# 3.5 inch FPV quadcopter

## Who needs it
A national model-flying federation buys training racers for its clubs by tender. Every craft must fly alike, and clubs must be able to buy standard spares from any supplier.

## What it is
A small four-rotor aircraft with 3.5 inch propellers, flown through the picture from its nose camera.

## Targets
- Mass without battery: 72 g.
- Payload: a four-cell, 14.8 V pack of up to 82 g.
- Full thrust: at least six times the take-off weight with that pack.
- Size: within a 205 mm square, propellers turning.
- Camera tilt: set by hand, from 5° or less to 45° or more above level.

## What it must fit
- Packs from 28 x 17 mm to 31 x 25 mm in section, with an XT30 plug.
- Flight boards with M2 fixings on a 25.5 mm square.
- Motors with M2 fixings on a 9 mm circle.
- Propellers with a 1.5 mm centre pin and two M2 screws 5 mm apart.
- Cameras 14 mm wide, with one M2 screw in each side.

## Use
- Outdoors in dry weather and full sun.
- Flights of a few minutes, with full throttle for a few seconds at a time.
- Knocks against gates and landings on grass are normal.

## Service
- Camera, video transmitter and radio receiver are exchanged without soldering.
- A damaged arm is replaced without buying a new frame. One spare must serve all four corners.

## Making
- 300 craft a year.
- The maker is a small drone workshop. It cannot cut carbon laminate, and the volume will not carry moulds.

The designer's answer:

## What the thrust asks of everything else

1. **Design load: 3 N at each motor.** The target masses add up to 154 g. Six times that weight is 9.1 N, or 2.3 N a rotor. I design for 3 N, because the craft may come out heavy.

2. **Motors stand 67 mm from the centre.** Neighbours are then 94.8 mm apart, which leaves 5.9 mm between the 88.9 mm discs. The 205 mm square would allow 82 mm. That lengthens the arm's free lever from 50 to 65 mm, and the same section would bend 2.2 times as far.

3. **A 1404 motor at 3,500 rpm/V drives each propeller directly.**
   - 3 N through this disc takes about 43 W ideally, and about 85 W if half is lost in the blades.
   - At an estimated 36,000 rpm that is 23 mN m. The motor gives 27 mN m at 10 A and 40 mN m in a burst.
   - Its own two ball bearings carry the rotor, so no reducer or extra bearing is needed.

## Arms that stay out of the wash

4. **Thin strips stand on edge, two to a motor.**
   - The alternative is a flat frame cut from one sheet. In 3 mm aluminium, an equally stiff arm is 7.1 mm wide and 21 mm² in section.
   - Two strips of 1.5 x 4.0 mm total 12 mm² and put only 3 mm of width under the propeller.
   - A one-piece frame would also be scrapped with its first bent arm.

5. **The strips are aluminium 7075-T6.** Carbon would save about 5 g on the four, but the shop cannot cut it. At the crossing the stress is 3 N x 50 mm / 8 mm³ = 19 MPa. The motor should lift about 0.25 mm, an estimate still to be tested.

6. **Each strip runs through from one motor to the opposite one.** Four strips cross in a square and form the walls of the electronics cell. No arm needs root screws.

7. **The strips are woven, not half-lapped.** Half-laps would leave 2 mm of height where bending is greatest, and 19 MPa would become 75 MPa. Here each strip passes low at one crossing and high at the other, at full height. All four are therefore the same piece. At its high crossing a forked post straddles the next strip and reaches both plates. The cell's sides stay open for the leads.

8. **The strips are bowed.** Straight ones would reach the motor 34.5 mm apart. The bow brings them to 12.7 mm, close to the motor's screws. Half the bow is rolled in and half is spring, which takes up the play in the slots. Each tip pushes with 5 N: 5 N x 51 mm / 1.5 mm³ = 170 MPa, against about 500 MPa for the alloy. Springing the whole bow would double that.

## Catching the tips and closing the cell

9. **Two 1.0 mm plates hold the tips under each motor.** The motor's own M2 x 8 screws clamp them and enter the foot by 2 mm. A printed ASA spacer fills the middle. It is 3.9 mm high between plates 4.0 mm apart, so the screws grip the strips first.

10. **Top and bottom plates close the cell, 13 mm apart.** Four M2 x 16 screws on the 25.5 mm pattern pull them onto the weave. The board sits in silicone grommets on the same screws.

## Pack below, camera above

11. **The pack hangs under the craft.** The deck is 57 mm from corner to corner and the camera pod takes 33.5 mm of it. Only 13 mm is left behind the pod, too little for a pack.

12. **A folded elastic strap holds both pack sizes.** It measures 99 mm pulled flat, and the largest pack needs 93 mm. At the design load an 82 g pack in a 168 g craft pulls with half of 12 N, or 6 N.
   - Folds 0.9 mm thick would give an estimated 6 N on the smallest section, which leaves no margin. These are 1.15 mm thick, and the pull grows with the cube: (1.15 / 0.9)³ = 2.1. That makes about 12 N on the smallest section and 54 N on the largest.
   - Pulled flat, the inside of a fold stretches by about 100%, against 150% at break.
   - A polycarbonate guard, 30 x 60 x 0.75 mm, lies between pack and strap. The strap passes it in two notches, so it needs hardly any more length. Without a pack, the folds hold the guard.

13. **The camera turns between two upright plates.** Its side screws hold the setting by friction. One standoff above it stops the swing at both ends, 0° and 50°.

## Current and signals

14. **One board carries the flight controller and four speed controllers.** The 5 V units draw 2.3 W, or 0.46 A, from a 2 A converter. Three soldered leads a motor run along the arm under tape. Camera, transmitter and receiver have keyed plugs, with enough slack to lift the top.

## Making, at 300 a year

- **Strips:** laser-cut from 1.5 mm sheet, rolled to half the bow, tumbled and anodised.
- **Plates and pod sides:** laser-cut from 1.0 mm sheet, tumbled and anodised. The crossing slots get milled lead-ins, and the nut holes are reamed.
- **Spacers:** filament-printed in ASA, for the motor's warmth and the sun.
- **Strap and pad:** printed in elastic polyurethane resin, 90 Shore A.
- **Guard:** milled from 0.75 mm polycarbonate sheet, UV-stabilised.
- **Board:** eight layers, with parts on both sides.
- **Bought:** motors, propellers, camera, radio units, antennas, plugs, grommets, nuts, standoffs and titanium screws.

## Assembly and service

1. Press the nuts into the bottom plate. Click the guard between the strap's folds. Fit the pad, the strap and its pins.
2. Solder sockets, capacitor and battery lead to the board. Set it on its grommets.
3. Lay three strips fork over run. Thread the fourth in at 30°, raise it into the first one's fork and turn it level.
4. Pinch each pair of tips in by 5.5 mm a side. Add lower plate, spacer and upper plate. Tape the strips where they will face the board, then add the motors.
5. Lower the cell round the board. Solder the motor leads from above and tape them.
6. Build the top on the bench, plug it in and screw it down: crosswise until the heads seat, then half a turn.
7. Fit the propellers last.

For service, four screws and three plugs free the top.

## Check against the brief

- **72 g without battery: missed, at 86 g or more.** Strips 12, plates 10.5, guard 1.5, printed parts 3, fixings 5, motors with leads and propellers 43, electronics 10.5 with a bare board, whose parts must still be weighed. Aluminium causes much of the excess. Lighter motors must save at least 14 g, 3.5 g each. Which ones do so and still give 2.3 N a rotor has to be worked out and tested. The model below still has the 1404 motors, and that holds up its release.
- **82 g, 14.8 V pack:** to be tested. Both sections fit the strap's length. If the smallest section also weighs 82 g, the strap's 12 N is twice the 6 N needed, but that pull is an estimate. A falling pack can hurt someone, so it must be measured before release. The largest pack is hard to strap in, against about 54 N, so folds that pull less there must still be worked out.
- **Six times take-off weight:** to be tested. Capped at 7.5 A, a 1404 motor gives at least 27 x 7.5 / 10 = 20 mN m, or 3 N x 20 / 23 = 2.6 N. Four give 10.4 N, and 10.4 N / 1.65 N is 6.3. Lighter ones, under the same cap, must still reach 9.1 N at the target masses.
- **205 mm square:** met, 184 mm over the discs.
- **Camera tilt:** met, 0° to 50°. The friction hold is to be tested.
- **Standard fittings:** met for motor (M2, 9 mm circle), propeller (1.5 mm pin, M2 5 mm apart), camera (14 mm, M2) and XT30 plug. The board's 25.5 mm M2 square is met too, but which stock boards fit the 33 mm space and the plugs has to be worked out.
- **Outdoor use:** to be tested. Motors and board are open, so it is a dry-weather craft. Sun can age the strap's resin, so its pull must be measured after exposure too.
- **Knocks and landings:** to be tested. The strap and the pack's guard touch down first. A pierced lithium pack can burn, and the guard covers only its underside. Whether 0.75 mm keeps a sharp stone out is part of the test.
- **Exchange without soldering:** met only for spares that come with the JST SUR plug. Stock units may lack it, so ready-wired spares must be arranged with suppliers.
- **Replaceable arm, one spare:** met, but as a bench job. The weave must be opened and motor leads unsoldered.
- **300 a year without moulds or carbon cutting:** met for the methods, as no made piece needs a mould or cut carbon. The hours for about six craft a week are not worked out yet.
- **Craft that fly alike:** not shown. Thrust and handling must be compared across a first batch.

Other trade-offs:
- Uncapped, full throttle would draw 40 A through a 30 A plug. Each speed controller is therefore set to limit its draw to 7.5 A, which makes 30 A in all: 30 A x 14.8 V / 4 leaves 111 W a motor. The 2.3 N that the brief needs takes 85 W x (2.3 / 3)^1.5 = 57 W at the shaft. The full 3 N takes 85 W there. That leaves 111 W - 85 W = 26 W for losses in motor and controller, so it may be out of reach once the pack sags. Full throttle is still for seconds only, and the board needs the propellers' wash.
- There is no fuse, so a short can set the pack alight. This stays open: a fuse that carries 30 A must go into the battery lead, or the federation must be asked whether it accepts none.
- The board's edge comes within 0.35 mm of the metal strips. A knock could short the unfused pack there, so insulating tape, 0.13 mm thick, covers the strips where they face the board. It leaves a gap of 0.2 mm.
- The stack screws have no hard stop, so they must be tightened by angle.
- An arm with its motor should ring near 160 Hz. The gyro's filtering has to be tested against that.

design.py (build123d, millimetres) builds the pieces and their assembly, and ends with product, the parts list, where each made piece names the folder of its shop programs. Its other words: bodies: what moves as one, the first standing still; joins: how the copies of a body hold; joints: a tree, each at 0 in the pose drawn; holds_by: the pair that keeps a setting, or hand, or load; flexible: thin and springy; stops: copies that meet at the end of a range; cables: drawn only; order: each copy with the way it comes from, and how far; show: about six seconds of the product at work; in_place: wound, tied or threaded where it sits; yearly: how many are made in a year; spec: the ratings, loads, sizes and flows of such a product; turn: leaves its place by turning; drives: what moves each axis; tools: tool points with their payload; balances: it walks, flies, swims or balances. Part 1 of 2:

FILE: design.py
"""Fractal X-Bow: a 3.5 inch FPV quadcopter on four woven, bowed strips.

The craft's own axes: x right, y forward, z toward the propellers, z = 0 under the bottom plate.
"""

from math import asin, copysign, cos, degrees, pi, radians, sin, sqrt, tan

from build123d import *


ALLOY = "aluminium 7075-T6"
ELASTOMER, ELASTOMER_GRADE = "resin", "elastic polyurethane, 90 Shore A, 150% at break"
UP = (Align.CENTER, Align.CENTER, Align.MIN)

# Frame
STRIP_T = 1.5
PLATE = 1.0
CELL = 13.0  # between bottom and top plate
TOP_Z = PLATE + CELL
DECK_Z = TOP_Z + PLATE
ARM = 67.0  # centre to motor
ARMS = {"front right": 45, "front left": 135, "rear left": 225, "rear right": 315}
STACK = 25.5  # standard 25.5 x 25.5 M2 flight stack
STACK_R = STACK / sqrt(2)
M2, M2_PITCH, M2_CORE, M2_CLEAR = 2.0, 0.4, 1.6, 2.2
LEAD_IN = 0.3  # on the strips' tabs and forks, and on the inner face of each crossing's slots

# Arm strip; s runs along it from its middle
CROSS = 17.25  # the strips cross at (CROSS, CROSS) in their own axes
BOW_R, BOW_ANGLE = 190.0, 16.5  # an arc to each side, then straight
BOW_SPRUNG = 0.5  # this share of the bow is spring, and the rest is rolled in: 5 N at each tip, 170 MPa of the alloy's 500
BOW_CENTRE = CROSS - sqrt(BOW_R**2 - CROSS**2)
BOW_END = BOW_R * radians(BOW_ANGLE)
CROSS_S = BOW_R * asin(CROSS / BOW_R)
MOTOR_S = BOW_END + (ARM - BOW_R * sin(radians(BOW_ANGLE))) / cos(radians(BOW_ANGLE))
TIP_S, TIP_TAPER, TIP_HEIGHT = 80.5, 5.5, 2.2
STRIP_H = 4.0  # 3 N of thrust lifts a motor 0.25 mm, at 20 MPa; an arm with its motor rings at about 160 Hz
LOW_Z, HIGH_Z = PLATE + STRIP_H, TOP_Z - STRIP_H  # top of the low run, underside of the high run
LOWER_EDGE = [(-9, PLATE), (9, HIGH_Z), (23, HIGH_Z), (60, PLATE)]
UPPER_EDGE = [(60.5, LOW_Z), (23.5, TOP_Z), (8, TOP_Z), (-10, LOW_Z)]
EDGE_BLEND, POST_BLEND = 12.0, 3.0
TAB, TAB_SHORT = 4.6, 0.15  # the motor tabs end inside their plates, so that foot and screw heads seat on the plates
FORK_W = 2.1  # each strip's post straddles the next one's low run; they cross 10 degrees off square
WEAVE_TILT, WEAVE_DROP = 30, 7.0  # the last strip is threaded in so steeply, and so far under its place
SLOT_PLAY = 0.2
SLOT_W, SLOT_L, SLOT_R = STRIP_T + SLOT_PLAY, 5.9, 0.55  # takes a tab; the round ends clear its corners

# Bottom and top plate
LOBE_W, LOBE_END, LOBE_R = 8.2, 28.4, 2.6
PLATE_SIDE = 37.2
BAY_W, BAY_DIAGONAL = 14.8, 23.3  # the windows end on the lines |x| + |y| = BAY_DIAGONAL
BOSS_W, BOSS_IN, BOSS_R = 7.4, 15.0, 2.0
BRIDGE_W, BRIDGE_END = 3.0, 9.7  # three bridges over the pad
STRAP_X, STRAP_SLOT, STRAP_RIM = 11.0, (2.0, 13.8), 2.5  # passes a 12 mm band
SPARE_R, SPARE_D = 30 / sqrt(2), M2_CORE  # pilot holes for a 30 x 30 stack
WINDOW_R = 0.8
DECK_WINDOW_W, DECK_WINDOWS = 10.4, [(-14.8, -6.8), (-4.5, -0.5), (2.5, 6.5), (9.4, 14.8)]  # from y to y; the outer two are the leads' ways
DECK_SIDE_X = 10.1

# Sunk nut, a stock one
NUT_FLANGE, NUT_FLANGE_H, NUT_SHANK, NUT_SHANK_H, NUT_HOLE = 5.2, 1.0, 3.05, 2.0, 3.0

# Motor plate and spacer; x points outward along the arm
MOTOR_PCD = 9.0  # standard 4 x M2 on a 9 mm circle
MOTOR_HOLE = 5.0
CLAMP_EDGE = [(-6.9, 0), (-4.4, 2.6), (-5.4, 10.9), (5.4, 7.7), (4.6, 2.3), (6.9, 0)]
CLAMP_RADII = [1.7, 3.0, 2.7, 2.7, 2.0, 1.7]
SPACER_GAP, SPACER_NOTCH = 0.1, 2.4
SPACER_SHORT = 0.1  # one layer lower than the strips, so that the screws clamp these first; it then backs the plates
SPACER_H = STRIP_H - SPACER_SHORT
SPACER_WALL = 0.9  # a cup, open toward the motor, which leaves room for the shaft's end
MOTOR_Z = LOW_Z + PLATE

# Battery strap and pad
STRAP_W, STRAP_WALL = 12.0, 1.15  # folds of 0.9 would hold an 82 g pack of the smallest section with no margin
STRAP_R, STRAP_FOLD, STRAP_FOLDS, STRAP_STEM = 12.95, 1.45, 11, 3.3  # 99 mm pulled flat; a 31 x 25 pack takes 93, a 28 x 17 pack 71
STRAP_PIN_D, STRAP_PIN_L = 1.5, 17.0  # lies on the plate, and reaches past both ends of the slot
EYE_WALL, EYE_SLIT, EYE_FORK, EYE_GRIP = 0.6, 0.7, 0.3, 0.1  # a hollow eye at each end: it folds flat to pass the slot, until its pin fills it
EYE_Z = PLATE + STRAP_PIN_D / 2
STRAP_MIDDLE = -STRAP_STEM - sqrt((STRAP_R - STRAP_FOLD) ** 2 - STRAP_X**2)
PAD_W, PAD_L, PAD_H = 13.6, 21.6, 1.8
PAD_HOOK, PAD_HOOK_H, PAD_HOOK_W, PAD_GAP = 0.8, 0.9, 11.0, 0.1  # narrower than the pad, to clear the USB socket

# Pack guard
GUARD_W, GUARD_L, GUARD_T, GUARD_R = 30.0, 60.0, 0.75, 3.0
GUARD_WAIST, GUARD_Z = 20.8, -13.28  # without a pack, the waist lies on two of the strap's folds and under the next two

# Motor 1404, a stock one with 9 slots and 12 poles
FOOT_H, FOOT_LOBE, COLLAR_D, TUBE_TOP = 2.4, 3.6, 6.8, 8.4
STATOR_D, STATOR_BORE, STATOR_H, STATOR_Z, TEETH = 14.0, 6.2, 4.0, 4.2, 9
TOOTH_W, SHOE, SLOT_MOUTH, BACK_IRON = 1.3, 0.6, 1.0, 0.9
COIL_OVER, COIL_GAP = 1.1, 0.15
BELL_D, BELL_BORE, BELL_Z = 18.0, 16.6, 3.9
POLES, MAGNET_IN, MAGNET_W, MAGNET_H, MAGNET_BAND = 12, 7.25, 3.3, 4.3, 0.3
CAP_RIM_TOP, CAP_UNDER, SEAT_Z, SEAT_D, CAP_BOSS, CAP_RECESS = 10.3, 9.7, 12.5, 9.5, 2.8, 15.0
SPOKES, SPOKE_W, VENT_IN, VENT_OUT, VENT_R = 6, 1.3, 4.8, 7.3, 0.8
SHAFT_D, SHAFT_TAIL, SHAFT_PLAY, CLIP_D, CLIP_H = 2.0, 1.2, 0.05, 4.0, 0.6
PIN_D, PIN_H, PROP_PCD = 1.5, 4.0, 5.0  # standard T-mount: 1.5 mm pin, 2 x M2 at 5 mm

# Propeller 3.5 x 2.5 x 3, a stock one
PROP_R, PROP_PITCH, BLADES = 44.45, 63.5, 3
HUB_D, HUB_H, HUB_DRAFT = 9.5, 5.0, 1.0
# radius, leading edge, trailing edge, height of the middle, thickness
BLADE = [(3.0, 2.7, -2.7, 2.5, 1.5), (6.5, 3.8, -3.9, 2.5, 1.3), (10.0, 4.6, -4.6, 2.5, 1.1), (14.5, 5.2, -4.5, 2.5, 0.95), (20.0, 5.4, -3.4, 2.6, 0.85),
         (26.0, 5.3, -2.3, 2.8, 0.7), (32.0, 4.8, -1.7, 2.9, 0.6), (37.0, 3.8, -1.4, 3.0, 0.5), (41.0, 2.7, -1.3, 3.0, 0.4), (PROP_R, 1.0, -1.2, 3.0, 0.3)]
BLADE_RISE, BLADE_FLARE, BLADE_EDGE, CAMBER = 3.8, 0.5, 0.15, 0.04
AEROFOIL = [(0.03, 0.45), (0.12, 0.82), (0.32, 1.0), (0.65, 0.68), (1.0, 0.0)]  # along the chord, and how full the section is there
ROTORS = {"front right": (28, -1), "front left": (31, 1), "rear left": (114, -1), "rear right": (72, 1)}  # first blade's angle; 1 turns anticlockwise

# Camera pod
POD_GAP = 14.0  # standard 14 mm nano camera
POD_X = (POD_GAP + PLATE) / 2
POD_SCREW_X = POD_X + 0.3  # outward of the side's middle, so that screw and nut clear the transmitter
POD_REAR = -15.5
POD_OUTLINE = [(15.5, DECK_Z), (18, 28), (15.5, 38.5), (0, 42.5), (POD_REAR, 34), (POD_REAR, DECK_Z)]
POD_WINDOWS = [[(-7.5, 24.8), (2, 24.8), (2, 34.5), (-3, 38.3), (-9.5, 34.5)],
               [(4.5, 17.5), (13.5, 17.5), (15.5, 28), (14.5, 32), (9, 33.3), (9, 27), (4.5, 25)],
               [(-9.3, 17.5), (-4.5, 17.5), (-4.5, 22.5), (-9.3, 22.5)]]
POD_CORNER, POD_TAB_Y = 3.5, 8.5
POD_SLOT = (9.5, 36, 7.0, 1.6, -14)  # y, z, length, width, angle: takes a tie for a small recorder
LOCK_NUT, LOCK_NUT_H, LOCK_HEX_H = 4.0, 2.8, 2.0  # DIN 985 M2
LOCK_Z, LOCK_SLOT, LOCK_RELIEF, LOCK_SCREW_END = 17.8, (LOCK_NUT + 0.1, LOCK_NUT_H + 0.2), 0.55, 22.8
STANDOFF_D, STANDOFF_THREAD = 3.5, 5.0  # a stock one
CAMERA_AT, CAMERA_TILT, TILT_SWING = (5.5, 29.5), 25, 25  # high enough to swing over the lock nuts
TILT_STOP = (POD_GAP + STANDOFF_D) / 2  # the upper standoff stops the camera's top face at both ends of its swing
STANDOFFS = [(CAMERA_AT[0] - TILT_STOP * tan(radians(TILT_SWING)), CAMERA_AT[1] + TILT_STOP), (-10.5, 26.0)]
CAMERA_BACK, CAMERA_FRONT, CAMERA_THREAD, LENS_D, LENS_NECK, LENS_END = 6.0, 4.5, 4.7, 9.5, 7.5, 10.0
FOAM, FOAM_SIZE = 1.0, 9.0
VTX, VTX_Y = (13.0, 15.0, 2.4), -2.0
RECEIVER, RECEIVER_Y = (10.0, 10.0, 2.0), 4.6
UFL_D, UFL_TOP, UFL_Z, VTX_UFL, RECEIVER_UFL = 1.9, 2.2, 1.5, (-4.8, -6.3), (3.7, 3.7)  # U.FL antenna sockets

# Antennas: each stands in a rear corner of the pod, held by two ties, with its working length above the metal
MAST_D, MAST_Z, DIPOLE_SLEEVE, DIPOLE_TIP, WHIP_L = 3.0, 21.0, 24.0, 13.0, 44.0
MAST_X, MAST_Y = (POD_GAP - MAST_D) / 2, POD_REAR + MAST_D / 2
TIE_W, TIE_T, TIE_HEAD, TIE_Z, TIE_SLOT = 1.8, 0.8, 2.8, (22.3, 29.9), (3.2, 1.3)

# Main board, along the cell's walls
BOARD, BOARD_T, BOARD_Z, BOARD_HOLE = 33.0, 1.2, 4.9, 3.0
PHASE_OUT, PHASE_PADS, PHASE_HOLE = 15.1, (8.0, 4.1, 0.2), 1.2
BATTERY_PADS, BATTERY_HOLE = {"plus": (-4.6, -13.9), "minus": (-8.3, -13.9)}, 1.0
PAD_PITCH = 1.5
SOCKETS = {"camera": (6.0, 14.2, 0), "transmitter": (-14.2, -6.0, 90), "receiver": (14.2, 6.0, 270)}  # x, y, angle
SOCKET_PITCH, SOCKET_ENDS, SOCKET_T, SOCKET_H, SOCKET_FLOOR, MATED_H = 0.8, 2.2, 2.0, 2.9, 0.7, 3.9  # JST SUR, top entry
GROMMET_D, GROMMET_L = 4.6, 6.0  # as fitted: the stack screws squeeze each pair from 13.5 to 12
CAN_D, CAN_L, CAN_Z, CAN_PITCH, CAN_LEAD, CAN_REACH, CAN_AT = 5.5, 11.0, 10.1, 2.5, 0.6, 2.0, (-6.4, -10.8)  # CAN_AT: between its holes
BEAD, BEAD_AT = (4.0, 2.2), 3.6  # silicone under the can, and how far from its holes

# Leads
LEAD_D, POWER_D, SIGNAL_D, COAX_D = 1.3, 2.3, 0.4, 1.13  # 24, 18 and 32 AWG, and the antennas' tails
RED, BLACK, YELLOW, WHITE = "#d81e28 plastic", "black rubber", "yellow plastic", "white plastic"
TAPE_L, TAPE_T = 19.0, 0.2
WALL_TAPE_T, WALL_TAPE_FROM, WALL_TAPE_TO = 0.13, -14.5, 4.0  # one layer, where a strip passes 0.4 mm from the board's edge
TAPE_FROM = {"front right": 26.5, "front left": 26.0, "rear left": 32.5, "rear right": 26.0}
PLUG_AT, PLUG_WAY, PLUG_ACROSS = (33.6, -17.0, -5.0), (3.2, -5.3, -10.0), (1, 1, 0)
PLUG_W, PLUG_T, PLUG_L, PLUG_GRIP, PLUG_WALL, PLUG_PINS, PLUG_CUP = 10.2, 5.2, 12.0, 3.2, 0.55, 5.0, 2.0  # XT30, male
PLUG_FOOT, PLUG_FLARE, PLUG_WAIST, PLUG_PANEL = 0.4, 0.8, 0.35, (7.4, 0.6)  # the panel is the waist's higher part on each wide face
CUP_D, SLEEVE_L, SLEEVE_WALL = 2.6, 5.0, 0.25


def bow(s, inward=0.0):
    """The place on a strip's middle line at s, with x along the strip and y outward."""
    arc = max(-BOW_END, min(BOW_END, s))
    return Pos(0, BOW_CENTRE) * Rot(0, 0, -degrees(arc / BOW_R)) * Pos(s - arc, BOW_R - inward)


def round_corners(points, radii):
    """Fillets the corners of the sketch in hand that lie at the points."""
    for point, radius in zip(points, radii):
        fillet(vertices().sort_by_distance((*point, 0))[0], radius)


def strip_side(along=lambda s: s):
    """The strip's long edges, seen from the side."""
    tip = [(TIP_S, PLATE), (TIP_S, PLATE + TIP_HEIGHT), (TIP_S - TIP_TAPER, LOW_Z)]
    corners = [*LOWER_EDGE, *tip, *UPPER_EDGE, *[(-s, z) for s, z in tip[::-1]]]
    with BuildSketch() as side:
        Polygon(*[(along(s), z) for s, z in corners], align=None)
        bends = [LOWER_EDGE[0], LOWER_EDGE[1], LOWER_EDGE[3], UPPER_EDGE[0], UPPER_EDGE[2], UPPER_EDGE[3]]
        round_corners([(along(s), z) for s, z in bends], [EDGE_BLEND] * len(bends))
    return side.sketch


def strip_post():
    """The post at the high crossing: it reaches through both plates, and blends into the run."""
    with BuildSketch() as post:
        Rectangle(TAB, DECK_Z, align=(Align.CENTER, Align.MIN))
        chamfer(vertices(), LEAD_IN)
        with Locations((0, HIGH_Z - (POST_BLEND - 1) / 2)):
            Rectangle(TAB + 2 * POST_BLEND, POST_BLEND + 1)
        with Locations(*[(side * (TAB / 2 + POST_BLEND), HIGH_Z - POST_BLEND) for side in (-1, 1)]):
            Circle(POST_BLEND, mode=Mode.SUBTRACT)
    return post.sketch


def strip_fork():
    """The slot in the post's foot, with a flared mouth. Its roof sits on the next strip."""
    half = [(FORK_W / 2 + LEAD_IN, 0), (FORK_W / 2, LOW_Z / 2), (FORK_W / 2, LOW_Z)]
    with BuildSketch() as fork:
        Polygon(*half, *[(-x, y) for x, y in half[::-1]], align=None)
    return fork.sketch


def strip_foot():
    """The tab at the low crossing, for the bottom plate."""
    with BuildSketch() as foot:
        Rectangle(TAB, 2 * PLATE, align=(Align.CENTER, Align.MIN))
        chamfer(vertices(), LEAD_IN)
    return foot.sketch


def strip_tabs():
    """The tabs for a pair of motor plates."""
    with BuildSketch() as tabs:
        with Locations((0, MOTOR_Z / 2)):
            Rectangle(TAB, MOTOR_Z - 2 * TAB_SHORT)
        chamfer(vertices(), LEAD_IN)
    return tabs.sketch


def strip_features():
    """What is added to the run or cut from it, and where along it."""
    return [(-CROSS_S, strip_foot(), Mode.ADD), (CROSS_S, strip_post(), Mode.ADD), (CROSS_S, strip_fork(), Mode.SUBTRACT), *[(s, strip_tabs(), Mode.ADD) for s in (-MOTOR_S, MOTOR_S)]]


def make_arm_strip():
    """Cut flat and rolled to a shallow bow. Drawn as it stands in the frame: sprung further, and held so by the motor plates."""
    across = lambda s: Plane(bow(s) * Rot(90, 0, 0))
    side = strip_side(lambda s: bow(s).position.X + (copysign(0.3, s) if abs(s) == TIP_S else 0))
    features = strip_features()
    with BuildSketch() as plan:
        with BuildLine():
            for inward in (-STRIP_T / 2, STRIP_T / 2):
                p = [bow(s, inward).position for s in (-TIP_S, -BOW_END, 0, BOW_END, TIP_S)]
                Line(p[0], p[1])
                ThreePointArc(*p[1:4])
                Line(p[3], p[4])
            for s in (-TIP_S, TIP_S):
                Line(bow(s, -STRIP_T / 2).position, bow(s, STRIP_T / 2).position)
        make_face()
    with BuildPart() as strip:
        extrude(Plane.XZ * side, amount=2 * CROSS, both=True)
        for s, sketch, mode in features:
            extrude(across(s) * sketch, amount=STRIP_T, both=True, mode=mode)
        extrude(plan.sketch, amount=DECK_Z, dir=(0, 0, 1), mode=Mode.INTERSECT)
    return strip.part


def plate_outline():
    """A diamond with a lobe over each crossing."""
    with BuildSketch() as outline:
        Rectangle(PLATE_SIDE, PLATE_SIDE, rotation=45)
        for angle in (0, 90):
            RectangleRounded(2 * LOBE_END, LOBE_W, LOBE_R, rotation=angle)
        fillet([v for v in vertices() if abs(abs(v.X) + abs(v.Y) - PLATE_SIDE / sqrt(2)) < 0.01], 2.0)
    return outline.sketch


def crossing_places():
    return [Rot(0, 0, angle) * bow(s) for angle in ARMS.values() for s in (-CROSS_S, CROSS_S)]


def crossing_slots():
    """An X at each crossing, for the tabs of two strips."""
    with BuildSketch() as slots:
        with Locations(*crossing_places()):
            RectangleRounded(SLOT_L, SLOT_W, SLOT_R)
    return slots.sketch


def crossing_lead_ins():
    """The chamfer round each X, for a face at z = 0 with the plate above it."""
    with BuildPart() as lead_ins:
        with BuildSketch():
            RectangleRounded(SLOT_L + 2 * LEAD_IN, SLOT_W + 2 * LEAD_IN, SLOT_R + LEAD_IN)
        extrude(amount=LEAD_IN, taper=45)
    return [place * lead_ins.part for place in crossing_places()]


def softened(sketch, radius):
    """The openings of the sketch with no notch to start a crack: every inside corner of the plate gets the radius."""
    with BuildSketch() as soft:
        add(sketch)
        sharp = []
        for face in sketch.faces():
            for corner in face.vertices():
                here = Vector(corner)
                inside = sum(face.is_inside(here + Vector(0.05, 0).rotate(Axis.Z, 7 + 15 * k)) for k in range(24))
                sharp += [here] if inside < 11 else []
        round_corners([(p.X, p.Y) for p in sharp], [radius] * len(sharp))
    return soft.sketch


def bottom_windows():
    with BuildSketch() as windows:
        Rectangle(BAY_DIAGONAL * sqrt(2), BAY_DIAGONAL * sqrt(2), rotation=45)
        with PolarLocations((BOSS_IN + LOBE_END) / 2, 2, start_angle=90):
            RectangleRounded(LOBE_END - BOSS_IN, BOSS_W, BOSS_R, mode=Mode.SUBTRACT)
        Rectangle(2 * LOBE_END, BRIDGE_W, mode=Mode.SUBTRACT)
        with GridLocations(0, 2 * BRIDGE_END - BRIDGE_W, 1, 2):
            Rectangle(BAY_W + 2, BRIDGE_W, mode=Mode.SUBTRACT)
        for side in (-1, 1):
            with Locations((side * (BAY_W + BRIDGE_W - 0.2) / 2, 0)):
                Rectangle(BRIDGE_W - 0.2, 2 * LOBE_END, mode=Mode.SUBTRACT)
            with Locations((side * STRAP_X, 0)):
                SlotOverall(STRAP_SLOT[1] + 2 * STRAP_RIM, STRAP_SLOT[0] + 2 * STRAP_RIM, rotation=90, mode=Mode.SUBTRACT)
            with Locations((side * (STRAP_X + LOBE_END) / 2, 0)):
                Rectangle(LOBE_END - STRAP_X, BOSS_W - 0.4, mode=Mode.SUBTRACT)
    return softened(windows.sketch, WINDOW_R)


def make_bottom_plate(nut_hole=NUT_HOLE):
    outline, slots, windows, lead_ins = plate_outline(), crossing_slots(), bottom_windows(), crossing_lead_ins()
    with BuildPart() as plate:
        with BuildSketch():
            add(outline)
            add([slots, windows], mode=Mode.SUBTRACT)
            with GridLocations(2 * STRAP_X, 0, 2, 1):
                SlotOverall(STRAP_SLOT[1], STRAP_SLOT[0], rotation=90, mode=Mode.SUBTRACT)
        extrude(amount=PLATE)
        with Locations(Pos(0, 0, PLATE) * Rot(180, 0, 0)):
            add(lead_ins, mode=Mode.SUBTRACT)
        with PolarLocations(STACK_R, 4):
            Hole(nut_hole / 2)
        with PolarLocations(SPARE_R, 4):
            Hole(SPARE_D / 2)
    return plate.part


def make_top_plate():
    outline, slots, lead_ins = plate_outline(), crossing_slots(), crossing_lead_ins()
    with BuildSketch() as sides:
        Rectangle(BAY_DIAGONAL * sqrt(2), BAY_DIAGONAL * sqrt(2), rotation=45)
        Rectangle(2 * DECK_SIDE_X, 2 * LOBE_END, mode=Mode.SUBTRACT)
        with PolarLocations((BOSS_IN + LOBE_END) / 2, 2):
            RectangleRounded(LOBE_END - BOSS_IN, BOSS_W, BOSS_R, mode=Mode.SUBTRACT)
    windows = softened(sides.sketch, WINDOW_R)
    with BuildPart() as plate:
        with BuildSketch():
            add(outline)
            add([slots, windows], mode=Mode.SUBTRACT)
            for start, end in DECK_WINDOWS:
                with Locations((0, (start + end) / 2)):
                    RectangleRounded(DECK_WINDOW_W, end - start, 1.5, mode=Mode.SUBTRACT)
            with GridLocations(2 * POD_X, 2 * POD_TAB_Y, 2, 2):
                RectangleRounded(PLATE + SLOT_PLAY, SLOT_L, SLOT_R, mode=Mode.SUBTRACT)
        extrude(amount=PLATE)
        add(lead_ins, mode=Mode.SUBTRACT)
        with PolarLocations(STACK_R, 4):
            Hole(M2_CLEAR / 2)
        with GridLocations(2 * POD_SCREW_X, 0, 2, 1):
            Hole(M2_CLEAR / 2)
    return plate.part


def clamp_outline():
    """The outline that motor plates and spacer share."""
    corners = CLAMP_EDGE + [(x, -y) for x, y in CLAMP_EDGE[-2:0:-1]]
    with BuildSketch() as outline:
        Polygon(*corners[::-1], align=None)
        round_corners(corners, CLAMP_RADII + CLAMP_RADII[-2:0:-1])
    return outline.sketch


def strip_at_motor(side):
    """Where a strip passes the motor's axis, on that side."""
    return Pos(0, side * bow(MOTOR_S).position.Y) * Rot(0, 0, -side * BOW_ANGLE)


def make_motor_plate():
    outline = clamp_outline()
    with BuildPart() as plate:
        with BuildSketch():
            add(outline)
            for side in (-1, 1):
                with Locations(strip_at_motor(side)):
                    RectangleRounded(SLOT_L, SLOT_W, SLOT_R, mode=Mode.SUBTRACT)
                with Locations(Pos(0, side * MOTOR_PCD / 2) * Rot(0, 0, side * (90 - BOW_ANGLE))):
                    Circle(M2_CLEAR / 2, mode=Mode.SUBTRACT)
                    Rectangle(M2, M2_CLEAR, align=(Align.MIN, Align.CENTER), mode=Mode.SUBTRACT)
        extrude(amount=PLATE)
        Hole(MOTOR_HOLE / 2)
    return plate.part


def make_motor_spacer():
    outline = clamp_outline()
    with BuildSketch() as plan:
        add(outline)
        for side in (-1, 1):
            with Locations(strip_at_motor(side) * Pos(0, side * (5 - STRIP_T / 2 - SPACER_GAP))):
                Rectangle(30, 10, mode=Mode.SUBTRACT)
            with Locations((0, side * (MOTOR_PCD / 2 + 1))):
                SlotCenterToCenter(2, SPACER_NOTCH, rotation=90, mode=Mode.SUBTRACT)
    with BuildPart() as spacer:
        extrude(plan.sketch, amount=SPACER_H)
        with BuildSketch(Plane.XY.offset(SPACER_WALL)):
            add(plan.sketch)
            offset(amount=-SPACER_WALL)
        extrude(amount=SPACER_H, mode=Mode.SUBTRACT)
    return spacer.part


def make_battery_strap():
    """An arch of folds that stretches round the pack. x across the craft, y up from the plate's underside, z across the band."""
    trough_r = STRAP_R - STRAP_FOLD
    middle = Vector(0, STRAP_MIDDLE)
    start = 90 - degrees(asin(STRAP_X / trough_r))
    step = (180 + 2 * start) / (2 * STRAP_FOLDS)
    fold_r = ((2 * STRAP_R * sin(radians(step / 2))) ** 2 + 4 * STRAP_FOLD**2) / (8 * STRAP_FOLD)
    out = [Vector(1, 0).rotate(Axis.Z, start - k * step) for k in range(2 * STRAP_FOLDS + 1)]
    crest = [1 if k % 2 else -1 for k in range(len(out))]
    centres = [middle + way * (STRAP_R + c * (STRAP_FOLD - fold_r)) for way, c in zip(out, crest)]
    upright = lambda low, high, width, **how: SlotCenterPoint((0, (low + high) / 2), (0, high), width, **how)
    with BuildPart() as strap:
        with BuildSketch():
            with BuildLine():
                faces = []
                for face in (-STRAP_WALL / 2, STRAP_WALL / 2):
                    peaks = [p + way * (c * fold_r + face) for p, way, c in zip(centres, out, crest)]
                    joins = [(a + b) / 2 + (b - a).normalized() * c * face for a, b, c in zip(centres, centres[1:], crest)]
                    for k in range(1, len(joins)):
                        ThreePointArc(joins[k - 1], peaks[k], joins[k])
                    for k in (0, -1):
                        TangentArc(peaks[k], joins[k], tangent=out[k].rotate(Axis.Z, 90 if k else -90))
                    faces.append(peaks)
                for k in (0, -1):
                    Line(faces[0][k], faces[1][k])
            make_face()
            with GridLocations(2 * STRAP_X, 0, 2, 1):
                upright(-STRAP_STEM, 0, 2 * EYE_WALL)
                upright(-EYE_FORK, EYE_Z, EYE_SLIT + 2 * EYE_WALL)
                with Locations((0, EYE_Z)):
                    Circle(STRAP_PIN_D / 2 + EYE_WALL)
                    Circle((STRAP_PIN_D - EYE_GRIP) / 2, mode=Mode.SUBTRACT)
                upright(-EYE_FORK, EYE_Z, EYE_SLIT, mode=Mode.SUBTRACT)
        extrude(amount=STRAP_W / 2, both=True)
    return strap.part


def make_battery_pad():
    """It hooks round the outer bridges. x along the craft, y up from the plate's underside, z across."""
    inner, catch = BRIDGE_END + PAD_GAP, PLATE + PAD_GAP
    half = [(PAD_L / 2 - 0.5, -PAD_H), (PAD_L / 2, 0.5 - PAD_H), (PAD_L / 2, catch + PAD_HOOK_H), (inner, catch + PAD_HOOK_H), (inner - PAD_HOOK, catch + 0.45), (inner - PAD_HOOK, catch), (inner, catch), (inner, 0)]
    with BuildPart() as pad:
        with BuildSketch():
            Polygon(*half, *[(-x, y) for x, y in half[::-1]], align=None)
        extrude(amount=PAD_W / 2, both=True)
        with Locations(*[(0, PLATE, side * (PAD_HOOK_W + PAD_W) / 2) for side in (-1, 1)]):
            Box(PAD_L, 3 * PLATE, PAD_W, align=(Align.CENTER, Align.MIN, Align.CENTER), mode=Mode.SUBTRACT)
    return pad.part


def make_pack_guard():
    """A tough sheet between pack and strap. The strap passes it in two notches."""
    with BuildPart() as guard:
        with BuildSketch():
            RectangleRounded(GUARD_W, GUARD_L, GUARD_R)
            with GridLocations(GUARD_W + GUARD_WAIST, 0, 2, 1):
                RectangleRounded(GUARD_W, STRAP_W + 2 * WINDOW_R, WINDOW_R, mode=Mode.SUBTRACT)
        extrude(amount=GUARD_T)
    return guard.part


def turned(profile):
    """A solid of revolution about z from (diameter, z) corners."""
    with BuildPart() as body:
        with BuildSketch(Plane.XZ):
            Polygon(*[(d / 2, z) for d, z in profile], align=None)
        revolve(axis=Axis.Z)
    return body.part


def ring(bore, outside, height):
    return turned([(bore, 0), (outside, 0), (outside, height), (bore, height)])


def make_strap_pin():
    half = [(0, -STRAP_PIN_L / 2), (STRAP_PIN_D - 0.6, -STRAP_PIN_L / 2), (STRAP_PIN_D, 0.5 - STRAP_PIN_L / 2)]
    return turned(half + [(d, -z) for d, z in half[::-1]])


def make_sunk_nut():
    """The flange lies under z = 0; the shank is knurled."""
    return turned([(M2, NUT_SHANK_H), (M2, 0.3 - NUT_FLANGE_H), (M2 + 0.6, -NUT_FLANGE_H), (NUT_FLANGE - 0.4, -NUT_FLANGE_H), (NUT_FLANGE, 0.2 - NUT_FLANGE_H),
                   (NUT_FLANGE, 0), (NUT_SHANK, 0), (NUT_SHANK, NUT_SHANK_H - 0.3), (NUT_SHANK - 0.6, NUT_SHANK_H)][::-1])


def make_standoff():
    half = [(M2_CORE, STANDOFF_THREAD), (M2, STANDOFF_THREAD), (M2, 0), (STANDOFF_D - 0.4, 0), (STANDOFF_D, 0.2)]
    return turned(half + [(d, POD_GAP - z) for d, z in half[::-1]])


def make_pod_side():
    """x along the craft, y its height above the bottom plate's underside. A lock nut in the T-slot draws it onto the top plate."""
    with BuildPart() as side:
        with BuildSketch():
            Polygon(*POD_OUTLINE, align=None)
            round_corners(POD_OUTLINE[1:-1], [POD_CORNER] * 4)
            with BuildSketch(mode=Mode.SUBTRACT):
                for window in POD_WINDOWS:
                    Polygon(*window, align=None)
                fillet(vertices(), 1.2)
            with Locations((0, TOP_Z)), GridLocations(2 * POD_TAB_Y, 0, 2, 1):
                Rectangle(TAB, 2 * PLATE, align=(Align.CENTER, Align.MIN))
            with Locations(*[(y + side * (TAB / 2 + SLOT_R), DECK_Z) for y in (-POD_TAB_Y, POD_TAB_Y) for side in (-1, 1)]):
                Circle(SLOT_R, mode=Mode.SUBTRACT)  # reliefs, so that the shoulders seat
            with Locations((0, (TOP_Z + LOCK_SCREW_END) / 2)):
                RectangleRounded(M2_CLEAR, LOCK_SCREW_END - TOP_Z, SLOT_R, mode=Mode.SUBTRACT)
            with Locations((0, LOCK_Z + LOCK_SLOT[1] / 2)):
                RectangleRounded(*LOCK_SLOT, LOCK_RELIEF, mode=Mode.SUBTRACT)
            with Locations((0, LOCK_Z + LOCK_RELIEF)):
                SlotCenterToCenter(LOCK_SLOT[0] - 0.4, 2 * LOCK_RELIEF, mode=Mode.SUBTRACT)  # the reliefs go sideways, and leave the nut a flat seat
            with Locations(POD_SLOT[:2]):
                SlotOverall(*POD_SLOT[2:4], rotation=POD_SLOT[4], mode=Mode.SUBTRACT)
            with Locations(*[(POD_REAR + MAST_D + TIE_SLOT[1] / 2, z) for z in TIE_Z]):
                SlotOverall(*TIE_SLOT, rotation=90, mode=Mode.SUBTRACT)
        extrude(amount=PLATE)
        with Locations(CAMERA_AT, *STANDOFFS):
            Hole(M2_CLEAR / 2)
    return side.part


def motor_foot():
    """Four lobes round the collar; the leads and the cooling air pass between them."""
    with BuildSketch() as foot:
        for angle in (0, 90):
            SlotCenterToCenter(MOTOR_PCD, FOOT_LOBE, rotation=angle)
        fillet([v for v in vertices() if abs(abs(v.X) - abs(v.Y)) < 0.01], 2.6)
    return foot.sketch


def make_motor_base():
    foot = motor_foot()
    with BuildPart() as base:
        extrude(foot, amount=FOOT_H)
        Cylinder(COLLAR_D / 2, STATOR_Z, align=UP)
        Cylinder(STATOR_BORE / 2, TUBE_TOP, align=UP)
        Hole((SHAFT_D + SHAFT_PLAY) / 2)
        with PolarLocations(MOTOR_PCD / 2, 4):
            Cylinder(M2 / 2, FOOT_H, align=UP, mode=Mode.SUBTRACT)
    return base.part


def stator_plan():
    with BuildSketch() as iron:
        Circle(STATOR_D / 2)
        Circle(STATOR_D / 2 - SHOE, mode=Mode.SUBTRACT)
        with PolarLocations(STATOR_D / 2, TEETH, start_angle=180 / TEETH):
            Rectangle(4 * SHOE, SLOT_MOUTH, mode=Mode.SUBTRACT)
        with PolarLocations((STATOR_D - SHOE) / 4, TEETH):
            Rectangle((STATOR_D - SHOE) / 2, TOOTH_W)
        Circle(STATOR_BORE / 2 + BACK_IRON)
        Circle(STATOR_BORE / 2, mode=Mode.SUBTRACT)
    return iron.sketch


def make_stator_core():
    plan = stator_plan()
    with BuildPart() as core:
        extrude(plan, amount=STATOR_H)
    return core.part


def make_stator_winding():
    """Nine coils, and the ring of wires that links them under the core."""
    inner, outer = STATOR_BORE / 2 + BACK_IRON + 0.05, STATOR_D / 2 - SHOE - 0.35
    with BuildPart() as coil:
        for r in (inner, outer):
            with BuildSketch(Plane.YZ.offset(r)), Locations((0, STATOR_H / 2)):
                RectangleRounded(2 * r * tan(pi / TEETH) - COIL_GAP, STATOR_H + 2 * COIL_OVER, COIL_OVER)
        loft()
        with Locations((STATOR_D / 4, 0, 0)):
            Box(STATOR_D / 2, TOOTH_W, STATOR_H, align=UP, mode=Mode.SUBTRACT)
    link = ring(2 * inner + 0.3, 2 * inner + 1.3, 0.5)
    with BuildPart() as winding:
        with PolarLocations(0, TEETH):
            add(coil.part)
        with Locations((0, 0, 0.2 - COIL_OVER)):
            add(link)
    return winding.part


def cap_vents():
    with BuildSketch() as vents:
        Circle(VENT_OUT)
        Circle(VENT_IN, mode=Mode.SUBTRACT)
        with PolarLocations(VENT_OUT, SPOKES):
            Rectangle(VENT_OUT, SPOKE_W, mode=Mode.SUBTRACT)
        fillet(vertices(), VENT_R)
    return vents.sketch


def make_motor_bell():
    """A spoked cap with the propeller's seat, on the steel ring that carries the magnets."""
    vents, hub = cap_vents(), TUBE_TOP + SHAFT_PLAY
    blank = turned([(SHAFT_D, hub), (CAP_BOSS, hub), (CAP_BOSS, CAP_UNDER), (CAP_RECESS, CAP_UNDER), (CAP_RECESS, TUBE_TOP), (BELL_BORE, TUBE_TOP), (BELL_BORE, BELL_Z),
                    (BELL_D, BELL_Z), (BELL_D, CAP_RIM_TOP), (SEAT_D, SEAT_Z), (SHAFT_D, SEAT_Z)])
    with BuildPart() as bell:
        add(blank)
        extrude(vents, amount=SEAT_Z, mode=Mode.SUBTRACT)
        with PolarLocations(PROP_PCD / 2, 2, start_angle=90):
            Hole(M2 / 2)
    return bell.part


def make_motor_magnets():
    """Twelve arcs with parallel sides, north and south in turn, joined at the top."""
    band = ring(2 * MAGNET_IN, BELL_BORE, MAGNET_BAND)
    with BuildPart() as magnets:
        with BuildSketch():
            with PolarLocations(BELL_BORE / 2, POLES):
                Rectangle(BELL_BORE / 4, MAGNET_W)
            Circle(BELL_BORE / 2, mode=Mode.INTERSECT)
            Circle(MAGNET_IN, mode=Mode.SUBTRACT)
        extrude(amount=MAGNET_H)
        with Locations((0, 0, MAGNET_H - MAGNET_BAND)):
            add(band)
    return magnets.part


def make_motor_shaft():
    """With its washer and clip under the foot, and the pin that centres the propeller."""
    top, clip, pin = SEAT_Z + PIN_H, -SHAFT_PLAY - CLIP_H, PIN_D - 0.02
    return turned([(0, -SHAFT_TAIL), (SHAFT_D, -SHAFT_TAIL), (SHAFT_D, clip), (CLIP_D, clip), (CLIP_D, -SHAFT_PLAY), (SHAFT_D, -SHAFT_PLAY),
                   (SHAFT_D, SEAT_Z - 0.2), (pin, SEAT_Z - 0.2), (pin, top - 0.4), (pin - 0.8, top), (0, top)])


def blade_chord(row, hand):
    """The leading and the trailing edge at one station. The blade keeps its pitch, but flattens toward the hub."""
    r, lead, trail, height, _ = row
    rise = min((lead - trail) * PROP_PITCH / (2 * pi * r), BLADE_RISE, (lead - trail) * BLADE_FLARE)
    return Vector(r, hand * lead, height + rise / 2), Vector(r, hand * trail, height - rise / 2)


def blade_section(row, hand):
    """A cambered aerofoil with a round nose and a fine trailing edge."""
    lead, trail = blade_chord(row, hand)
    chord = trail - lead
    up = Vector(hand, 0, 0).cross(-chord).normalized()
    skin = lambda side: [lead + chord * t + up * (4 * t * (1 - t) * CAMBER * chord.length + side * (full * row[4] + (1 - full) * t * BLADE_EDGE) / 2) for t, full in AEROFOIL]
    upper, lower = skin(1), skin(-1)
    along = [sqrt(t) for t, _ in AEROFOIL]
    outline = Edge.make_spline([*upper[::-1], lead, *lower], parameters=[*[-u for u in along[::-1]], 0, *along])
    return Wire([outline, Edge.make_line(lower[-1], upper[-1])])


def make_propeller(hand):
    """hand 1 turns anticlockwise, seen from above."""
    blade = Solid.make_loft([blade_section(row, hand) for row in BLADE])
    with BuildPart() as propeller:
        Cone(HUB_D / 2, HUB_D / 2 - HUB_H * tan(radians(HUB_DRAFT)), HUB_H, align=UP, rotation=(0, 0, 60))
        with PolarLocations(0, BLADES):
            add(blade)
        Hole(PIN_D / 2)
        with PolarLocations(PROP_PCD / 2, 4):
            Hole(M2 / 2 + 0.05)
    return propeller.part


def make_propeller_cw():
    return make_propeller(-1)


def make_propeller_ccw():
    return make_propeller(1)


def can_holes():
    return [(CAN_AT[0] + side * CAN_PITCH / 2, CAN_AT[1]) for side in (1, -1)]


def battery_holes(pole):
    """Six plated holes in each battery pad."""
    x, y = BATTERY_PADS[pole]
    return [(x + across * PAD_PITCH / 2, y + along * PAD_PITCH) for along in (0, -1, 1) for across in (-1, 1)]


def phase_edge(k, phase, out=PHASE_OUT):
    """A place on the edge that faces motor k, in line with one of its pads; x points outward."""
    return Rot(0, 0, 90 * k) * Pos(out, PHASE_PADS[phase] * (1 if k % 2 else -1))


def make_main_board():
    """Flight controller and four speed controllers."""
    with BuildPart() as board:
        with BuildSketch():
            RectangleRounded(BOARD, BOARD, (BOARD - STACK) / 2)
        extrude(amount=BOARD_T)
        with GridLocations(STACK, STACK, 2, 2):
            Hole(BOARD_HOLE / 2)
        with Locations(*can_holes()):
            Hole(CAN_LEAD / 2 + 0.1)
        with Locations(*battery_holes("plus"), *battery_holes("minus")):
            Hole(BATTERY_HOLE / 2)
        with Locations(*[phase_edge(k, phase) for k in range(4) for phase in range(3)]):
            Hole(PHASE_HOLE / 2)
    return board.part


def make_capacitor():
    """It lies over the board on its bent leads; z = 0 is the board's underside."""
    height = CAN_Z - BOARD_Z
    with BuildPart() as can:
        with BuildSketch(Plane.XZ.offset(-CAN_REACH)), Locations((0, height)):
            Circle(CAN_D / 2)
        extrude(amount=-CAN_L)
        fillet(can.edges().filter_by(GeomType.CIRCLE), 0.5)
        for x in (-CAN_PITCH / 2, CAN_PITCH / 2):
            with BuildLine():
                FilletPolyline((x, 0, -0.5), (x, 0, height), (x, CAN_REACH + 0.5, height), radius=1.2)
            with BuildSketch(Plane.XY.offset(-0.5)), Locations((x, 0)):
                Circle(CAN_LEAD / 2)
            sweep()
    return can.part


def make_silicone_bead():
    """It beds the can on the board, so that the leads don't carry it."""
    height = CAN_Z - BOARD_Z - BOARD_T
    with BuildPart() as bead:
        with BuildSketch():
            RectangleRounded(*BEAD, 1.0)
        extrude(amount=height)
        with Locations((0, 0, height)):
            Cylinder(CAN_D / 2, CAN_L, rotation=(90, 0, 0), mode=Mode.SUBTRACT)
    return bead.part


def socket_mouth(pins, more=0.0):
    """A key along one side lets the plug in one way only."""
    with BuildSketch() as mouth:
        Rectangle((pins + 1) * SOCKET_PITCH + more, SOCKET_T / 2 + more)
        with Locations((-SOCKET_PITCH, SOCKET_T / 4)):
            Rectangle(SOCKET_PITCH + more, SOCKET_T / 4 + more)
    return mouth.sketch


def make_socket(pins):
    mouth = socket_mouth(pins)
    with BuildPart() as socket:
        Box(pins * SOCKET_PITCH + SOCKET_ENDS, SOCKET_T, SOCKET_H, align=UP)
        extrude(Pos(0, 0, SOCKET_FLOOR) * mouth, amount=SOCKET_H, mode=Mode.SUBTRACT)
    return socket.part


def make_lead_plug(pins):
    """As it sits in its socket, with a flange to pull it by."""
    nose = socket_mouth(pins, 0.02)
    with BuildPart() as plug:
        extrude(Pos(0, 0, SOCKET_FLOOR) * nose, amount=MATED_H - SOCKET_FLOOR)
        with Locations((0, 0, SOCKET_H + 0.4)):
            Box((pins + 2) * SOCKET_PITCH, SOCKET_T - 0.4, MATED_H - SOCKET_H - 0.4, align=UP)
    return plug.part


def make_board_grommet():
    """It stands on the sunk nut; the board sits in its groove."""
    low, top = BOARD_Z - NUT_SHANK_H, TOP_Z - GROMMET_L - NUT_SHANK_H
    return turned([(M2, 0), (GROMMET_D - 1, 0), (GROMMET_D, 1), (GROMMET_D, low), (BOARD_HOLE, low), (BOARD_HOLE, low + BOARD_T), (GROMMET_D, low + BOARD_T), (GROMMET_D, top - 0.4), (GROMMET_D - 0.8, top), (M2, top)])


def make_stack_grommet():
    half = [(M2, 0), (GROMMET_D - 0.8, 0), (GROMMET_D, 0.4), (GROMMET_D, GROMMET_L / 3), (BOARD_HOLE + 0.4, GROMMET_L / 3)]
    return turned(half + [(d, GROMMET_L - z) for d, z in half[::-1]])


def make_screw(length, button=True):
    """M2 with a hexagon socket: button head as ISO 7380, or cap head ISO 4762."""
    head, height, key = (3.5, 1.3, 1.3) if button else (3.8, 2.0, 1.5)
    with BuildPart() as screw:
        with BuildSketch(Plane.XZ):
            with BuildLine():
                Polyline((0.95, height), (0, height), (0, -length), (0.75, -length), (M2 / 2, 0.25 - length), (M2 / 2, 0), (head / 2, 0), (head / 2, 0.3))
                if button:
                    RadiusArc((head / 2, 0.3), (0.95, height), -1.8)
                else:
                    Polyline((head / 2, 0.3), (head / 2, height - 0.2), (head / 2 - 0.15, height), (0.95, height))
            make_face()
        revolve(axis=Axis.Z)
        with BuildSketch(Plane.XY.offset(height)):
            RegularPolygon(key / 2, 6, major_radius=False)
        extrude(amount=-0.6 * height, mode=Mode.SUBTRACT)
    return screw.part


def make_lock_nut():
    with BuildPart() as nut:
        with BuildSketch():
            RegularPolygon(LOCK_NUT / 2, 6, major_radius=False)
        extrude(amount=LOCK_HEX_H)
        Cylinder(LOCK_NUT / 2 - 0.1, LOCK_NUT_H, align=UP)
        chamfer(nut.edges().group_by(Axis.Z)[-1], 0.3)
        Hole(M2 / 2)
    return nut.part


def make_camera():
    """It looks along y, and turns about x."""
    with BuildPart() as camera:
        with BuildSketch(Plane.XZ.offset(CAMERA_BACK)):
            RectangleRounded(POD_GAP, POD_GAP, 1.5)
        extrude(amount=-CAMERA_BACK - CAMERA_FRONT)
        with BuildSketch(Plane.XY):
            Polygon((0, CAMERA_FRONT), (LENS_NECK / 2, CAMERA_FRONT), (LENS_NECK / 2, LENS_END - 4), (LENS_D / 2, LENS_END - 3.5), (LENS_D / 2, LENS_END - 0.4), (LENS_D / 2 - 0.4, LENS_END),
                    (LENS_NECK / 2, LENS_END), (LENS_NECK / 2, LENS_END - 1), (0, LENS_END - 1), align=None)
        revolve(axis=Axis.Y)
        with Locations(*[Pos(side * POD_GAP / 2, 0, 0) * Rot(0, side * 90, 0) for side in (-1, 1)]):
            Hole(M2 / 2, CAMERA_THREAD)
    return camera.part


def make_camera_lens():
    with BuildPart() as lens:
        with BuildSketch():
            with BuildLine():
                Polyline((0, LENS_END + 0.3), (0, LENS_END - 1), (LENS_NECK / 2, LENS_END - 1), (LENS_NECK / 2, LENS_END - 0.6))
                TangentArc((0, LENS_END + 0.3), (LENS_NECK / 2, LENS_END - 0.6), tangent=(1, 0))
            make_face()
        revolve(axis=Axis.Y)
    return lens.part


def make_foam_tape():
    with BuildPart() as foam:
        Box(FOAM_SIZE, FOAM_SIZE, FOAM, align=UP)
    return foam.part


def make_video_transmitter():
    """A board under a screening can, with the antenna's plug in its socket."""
    with BuildPart() as unit:
        Box(*VTX[:2], 0.8, align=UP)
        Box(VTX[0] - 3, VTX[1] - 5, VTX[2], align=UP)
        with Locations(VTX_UFL):
            Cylinder(UFL_D / 2, UFL_TOP, align=UP)
    return unit.part


def make_receiver():
    """A board with the antenna's plug in its socket."""
    with BuildPart() as unit:
        Box(*RECEIVER[:2], 0.8, align=UP)
        with Locations((-1.7, 1, 0)):
            Box(5, 5, RECEIVER[2], align=UP)
        with Locations(RECEIVER_UFL):
            Cylinder(UFL_D / 2, UFL_TOP, align=UP)
    return unit.part


def make_video_antenna():
    """A sleeve dipole on a stiff stem."""
    return turned([(0, 0), (MAST_D, 0), (MAST_D, DIPOLE_SLEEVE), (COAX_D, DIPOLE_SLEEVE + 1), (COAX_D, DIPOLE_SLEEVE + DIPOLE_TIP), (0, DIPOLE_SLEEVE + DIPOLE_TIP)])


def make_receiver_antenna():
    """A quarter-wave wire in a capped tube."""
    return turned([(0, 0), (MAST_D, 0), (MAST_D, WHIP_L - 5), (MAST_D + 0.8, WHIP_L - 5), (MAST_D + 0.8, WHIP_L - 0.8), (MAST_D - 0.8, WHIP_L), (0, WHIP_L)])


def make_antenna_tie():
    """Round an antenna at the origin and the edge of the pod side at +x. Its head lies inside the pod, away from the propellers."""
    with BuildSketch() as held:
        Circle(MAST_D / 2)
        Rectangle(MAST_D / 2 + PLATE, MAST_D, align=(Align.MIN, Align.CENTER))
    with BuildPart() as tie:
        with BuildSketch():
            add(held.sketch)
            offset(amount=TIE_T)
        extrude(amount=TIE_W / 2, both=True)
        with Locations((-(MAST_D + TIE_HEAD) / 2 - 0.1, 0, 0)):
            Box(TIE_HEAD, TIE_HEAD, TIE_HEAD)
        extrude(held.sketch, amount=TIE_W, both=True, mode=Mode.SUBTRACT)
    return tie.part


def plug_outline(less):
    """Round at the minus end, square at the plus end."""
    with BuildSketch() as outline:
        Rectangle(PLUG_W - 2 * less, PLUG_T - 2 * less)
        fillet(vertices().group_by(Axis.X)[0], 2.2 - less)
        fillet(vertices().filter_by(lambda v: v.X > PLUG_W / 4), 0.8 - less)
    return outline.sketch


def make_battery_plug():
    outside, inside, waist = plug_outline(0), plug_outline(PLUG_WALL), plug_outline(PLUG_WAIST)
    with BuildPart() as plug:
        extrude(Pos(0, 0, PLUG_GRIP) * outside, amount=PLUG_L - PLUG_GRIP)
        with BuildSketch(Plane.XZ), Locations((0.3, PLUG_GRIP)):
            Trapezoid(*PLUG_PANEL, 45, align=(Align.CENTER, Align.MIN))
        extrude(amount=PLUG_T, both=True, mode=Mode.SUBTRACT)
        extrude(waist, amount=PLUG_GRIP + PLUG_PANEL[1])
        extrude(outside, amount=PLUG_FOOT)
        loft([Pos(0, 0, PLUG_FOOT) * outside, Pos(0, 0, PLUG_FOOT + PLUG_FLARE) * waist])
        extrude(Pos(0, 0, PLUG_GRIP + 2) * inside, amount=PLUG_L, mode=Mode.SUBTRACT)
        with GridLocations(PLUG_PINS, 0, 2, 1):
            Hole(1.0)
    return plug.part

def make_plug_pin():
    """A split 2 mm bullet with a solder cup."""
    tip = PLUG_L - 1
    body = turned([(0, -PLUG_CUP), (CUP_D, -PLUG_CUP), (CUP_D, 0), (2, 0), (2, tip - 0.5), (1.2, tip), (0, tip)])
    with BuildPart() as pin:
        add(body)
        with Locations((0, 0, tip)), PolarLocations(0, 2, angular_range=180):
            Box(3, 0.25, 7, mode=Mode.SUBTRACT)
    return pin.part


def make_plug_sleeve():
    """Shrunk over a solder cup and the end of its lead."""
    bore = [(CUP_D - 0.04, 0), (CUP_D - 0.04, -PLUG_CUP - 0.4), (POWER_D, -PLUG_CUP - 1), (POWER_D, -SLEEVE_L)]
    return turned(bore + [(d + 2 * SLEEVE_WALL, z) for d, z in bore[::-1]])


def run_middle(s):
    """Height of the middle of an arm, and its depth there."""
    between = lambda a, b: a[1] + (b[1] - a[1]) * (s - a[0]) / (b[0] - a[0])
    low, high = (PLATE, LOW_Z) if s < 0 else (between(*LOWER_EDGE[2:]), between(*UPPER_EDGE[:2]))
    return (low + high) / 2, high - low


def make_tape(start):
    """Wound round an arm and its three leads, from s = start outward."""
    def sleeve(more):
        sections = []
        for k in range(4):
            s = start + copysign(TAPE_L * k / 3, start)
            z, depth = run_middle(s)
            with BuildSketch(Plane(bow(s, LEAD_D / 2) * Pos(0, 0, z) * Rot(0, 90, 0))) as section:
                Rectangle(depth + 2 * more, STRIP_T + LEAD_D + 2 * more)
                fillet(vertices().group_by(Axis.Y)[0], LEAD_D / 2 + more)
            sections.append(section.sketch)
        return loft(sections)
    outside, inside = sleeve(TAPE_T), sleeve(0.01)
    with BuildPart() as tape:
        add(outside)
        add(inside, mode=Mode.SUBTRACT)
    return tape.part


def make_wall_tape():
    """Stuck on a strip's inner face, where it passes the board's edge, and trimmed to the strip."""
    side = strip_side(lambda s: bow(s).position.X)
    faces = (STRIP_T / 2 + 0.01, STRIP_T / 2 + 0.01 + WALL_TAPE_T)
    with BuildSketch() as plan:
        with BuildLine():
            for inward in faces:
                ThreePointArc(*[bow(s, inward).position for s in (WALL_TAPE_FROM, (WALL_TAPE_FROM + WALL_TAPE_TO) / 2, WALL_TAPE_TO)])
            for s in (WALL_TAPE_FROM, WALL_TAPE_TO):
                Line(bow(s, faces[0]).position, bow(s, faces[1]).position)
        make_face()
    with BuildPart() as tape:
        extrude(Plane.XZ * side, amount=2 * CROSS, both=True)
        extrude(plan.sketch, amount=DECK_Z, dir=(0, 0, 1), mode=Mode.INTERSECT)
    return tape.part


def make_low_tape():
    return make_tape(-TAPE_FROM["front right"])


def make_high_tape():
    return make_tape(TAPE_FROM["front left"])


# Places
STAND = Pos(0, 0, STRAP_R + STRAP_FOLD + STRAP_WALL / 2 - STRAP_MIDDLE)
ON_ARMS = [STAND * Rot(0, 0, angle) for angle in ARMS.values()]
CLAMPS = [arm * Pos(ARM, 0, 0) for arm in ON_ARMS]
MOTORS = [clamp * Pos(0, 0, MOTOR_Z) for clamp in CLAMPS]
SPINS = [motor * Rot(0, 0, ROTORS[name][0] - ARMS[name]) for name, motor in zip(ARMS, MOTORS)]
HANDS = [hand for _, hand in ROTORS.values()]
STACK_AT = [STAND * Rot(0, 0, 90 * k) * Pos(STACK_R, 0, 0) for k in range(4)]
ON_BOARD = STAND * Rot(0, 0, 45) * Pos(0, 0, BOARD_Z)
ON_CAMERA = STAND * Pos(0, *CAMERA_AT) * Rot(CAMERA_TILT, 0, 0)
ON_VTX = STAND * Pos(0, VTX_Y, DECK_Z + FOAM)
ON_RECEIVER = STAND * Pos(0, RECEIVER_Y, TOP_Z - FOAM) * Rot(180, 0, 0)
ON_PLUG = STAND * Plane(PLUG_AT, Vector(PLUG_WAY).cross(Vector(PLUG_ACROSS)).cross(Vector(PLUG_WAY)), PLUG_WAY).location
ON_SOCKET = {name: ON_BOARD * Pos(x, y, BOARD_T) * Rot(0, 0, angle) for name, (x, y, angle) in SOCKETS.items()}
MASTS = {side: STAND * Pos(side * MAST_X, MAST_Y, 0) * Rot(0, 0, 90 - 90 * side) for side in (-1, 1)}
WEAVE_PIVOT = ON_ARMS[3] * bow(STRIP_T / 2 - CROSS_S) * Pos(0, 0, LOW_Z)  # the edge of the fork's roof that the last strip turns about
DOWN, SIDEWAYS = Rot(180, 0, 0), Rot(0, 0, 90) * Rot(90, 0, 0)
pod_screw = lambda side, y, z: STAND * Pos(side * (POD_GAP / 2 + PLATE), y, z) * Rot(0, side * 90, 0)

if __name__ == "__main__":
    strip, motor_plate, spacer, sunk_nut, pod_side, standoff = make_arm_strip(), make_motor_plate(), make_motor_spacer(), make_sunk_nut(), make_pod_side(), make_standoff()
    base, core, winding, bell, magnets, shaft = make_motor_base(), make_stator_core(), make_stator_winding(), make_motor_bell(), make_motor_magnets(), make_motor_shaft()
    propeller_cw, propeller_ccw, low_tape, high_tape, wall_tape = make_propeller_cw(), make_propeller_ccw(), make_low_tape(), make_high_tape(), make_wall_tape()
    motor_screw, propeller_screw, stack_screw, foot_screw, side_screw = make_screw(8, False), make_screw(8), make_screw(16), make_screw(8), make_screw(5)
    board_grommet, stack_grommet, lock_nut, foam, pin = make_board_grommet(), make_stack_grommet(), make_lock_nut(), make_foam_tape(), make_plug_pin()
    strap_pin, tie, sleeve, socket, lead_plug = make_strap_pin(), make_antenna_tie(), make_plug_sleeve(), make_socket(4), make_lead_plug(4)
    slide_along = lambda s: Pos(0, BOW_CENTRE) * Rot(0, 0, degrees(s / BOW_R)) * Pos(0, -BOW_CENTRE)
    assembly = Compound(children=[
        STAND * make_bottom_plate(),  # Bottom plate-1
        STAND * Pos(0, 0, TOP_Z) * make_top_plate(),  # Top plate-1
        *[arm * strip for arm in ON_ARMS],  # Arm strip
        *[clamp * Pos(0, 0, z) * motor_plate for z in (0, LOW_Z) for clamp in CLAMPS],  # Motor plate
        *[clamp * Pos(0, 0, PLATE) * spacer for clamp in CLAMPS],  # Motor spacer
        *[place * sunk_nut for place in STACK_AT],  # Sunk nut
        STAND * Rot(90, 0, 0) * make_battery_strap(),  # Battery strap-1
        *[STAND * Pos(side * STRAP_X, 0, EYE_Z) * Rot(90, 0, 0) * strap_pin for side in (-1, 1)],  # Strap pin
        STAND * SIDEWAYS * make_battery_pad(),  # Battery pad-1
        STAND * Pos(0, 0, GUARD_Z) * make_pack_guard(),  # Pack guard-1
        *[motor * base for motor in MOTORS],  # Motor base
        *[motor * Pos(0, 0, STATOR_Z) * core for motor in MOTORS],  # Stator core
        *[motor * Pos(0, 0, STATOR_Z) * winding for motor in MOTORS],  # Stator winding
        *[spin * bell for spin in SPINS],  # Motor bell
        *[spin * Pos(0, 0, TUBE_TOP - MAGNET_H) * magnets for spin in SPINS],  # Motor magnets
        *[spin * shaft for spin in SPINS],  # Motor shaft
        *[spin * Pos(0, 0, SEAT_Z) * propeller_cw for spin, hand in zip(SPINS, HANDS) if hand < 0],  # Propeller CW
        *[spin * Pos(0, 0, SEAT_Z) * propeller_ccw for spin, hand in zip(SPINS, HANDS) if hand > 0],  # Propeller CCW
        *[spin * Pos(0, side * PROP_PCD / 2, SEAT_Z + HUB_H) * propeller_screw for side in (-1, 1) for spin in SPINS],  # Propeller screw
        *[clamp * Pos(0, side * MOTOR_PCD / 2, 0) * DOWN * motor_screw for side in (-1, 1) for clamp in CLAMPS],  # Motor screw
        ON_BOARD * make_main_board(),  # Main board-1
        ON_BOARD * Pos(*CAN_AT) * make_capacitor(),  # Capacitor-1
        ON_BOARD * Pos(CAN_AT[0], CAN_AT[1] + BEAD_AT, BOARD_T) * make_silicone_bead(),  # Silicone bead-1
        ON_SOCKET["camera"] * make_socket(3),  # Camera socket-1
        ON_SOCKET["camera"] * make_lead_plug(3),  # Camera plug-1
        *[ON_SOCKET[name] * socket for name in ("transmitter", "receiver")],  # Radio socket
        *[ON_SOCKET[name] * lead_plug for name in ("transmitter", "receiver")],  # Radio plug
        *[place * Pos(0, 0, NUT_SHANK_H) * board_grommet for place in STACK_AT],  # Board grommet
        *[place * Pos(0, 0, TOP_Z - GROMMET_L) * stack_grommet for place in STACK_AT],  # Stack grommet
        *[place * Pos(0, 0, DECK_Z) * stack_screw for place in STACK_AT],  # Stack screw
        *[STAND * Pos(side * POD_X - PLATE / 2, 0, 0) * SIDEWAYS * pod_side for side in (-1, 1)],  # Pod side
        *[STAND * Pos(side * POD_SCREW_X, 0, LOCK_Z) * lock_nut for side in (-1, 1)],  # Lock nut
        *[STAND * Pos(side * POD_SCREW_X, 0, TOP_Z) * DOWN * foot_screw for side in (-1, 1)],  # Pod screw
        *[STAND * Pos(-POD_GAP / 2, y, z) * Rot(0, 90, 0) * standoff for y, z in STANDOFFS],  # Standoff
        *[pod_screw(side, y, z) * side_screw for side in (-1, 1) for y, z in STANDOFFS],  # Standoff screw
        ON_CAMERA * make_camera(),  # Camera-1
        ON_CAMERA * make_camera_lens(),  # Camera lens-1
        *[pod_screw(side, *CAMERA_AT) * side_screw for side in (-1, 1)],  # Camera screw
        *[place * Pos(0, 0, -FOAM) * foam for place in (ON_VTX, ON_RECEIVER)],  # Foam tape
        ON_VTX * make_video_transmitter(),  # Video transmitter-1
        ON_RECEIVER * make_receiver(),  # Receiver-1
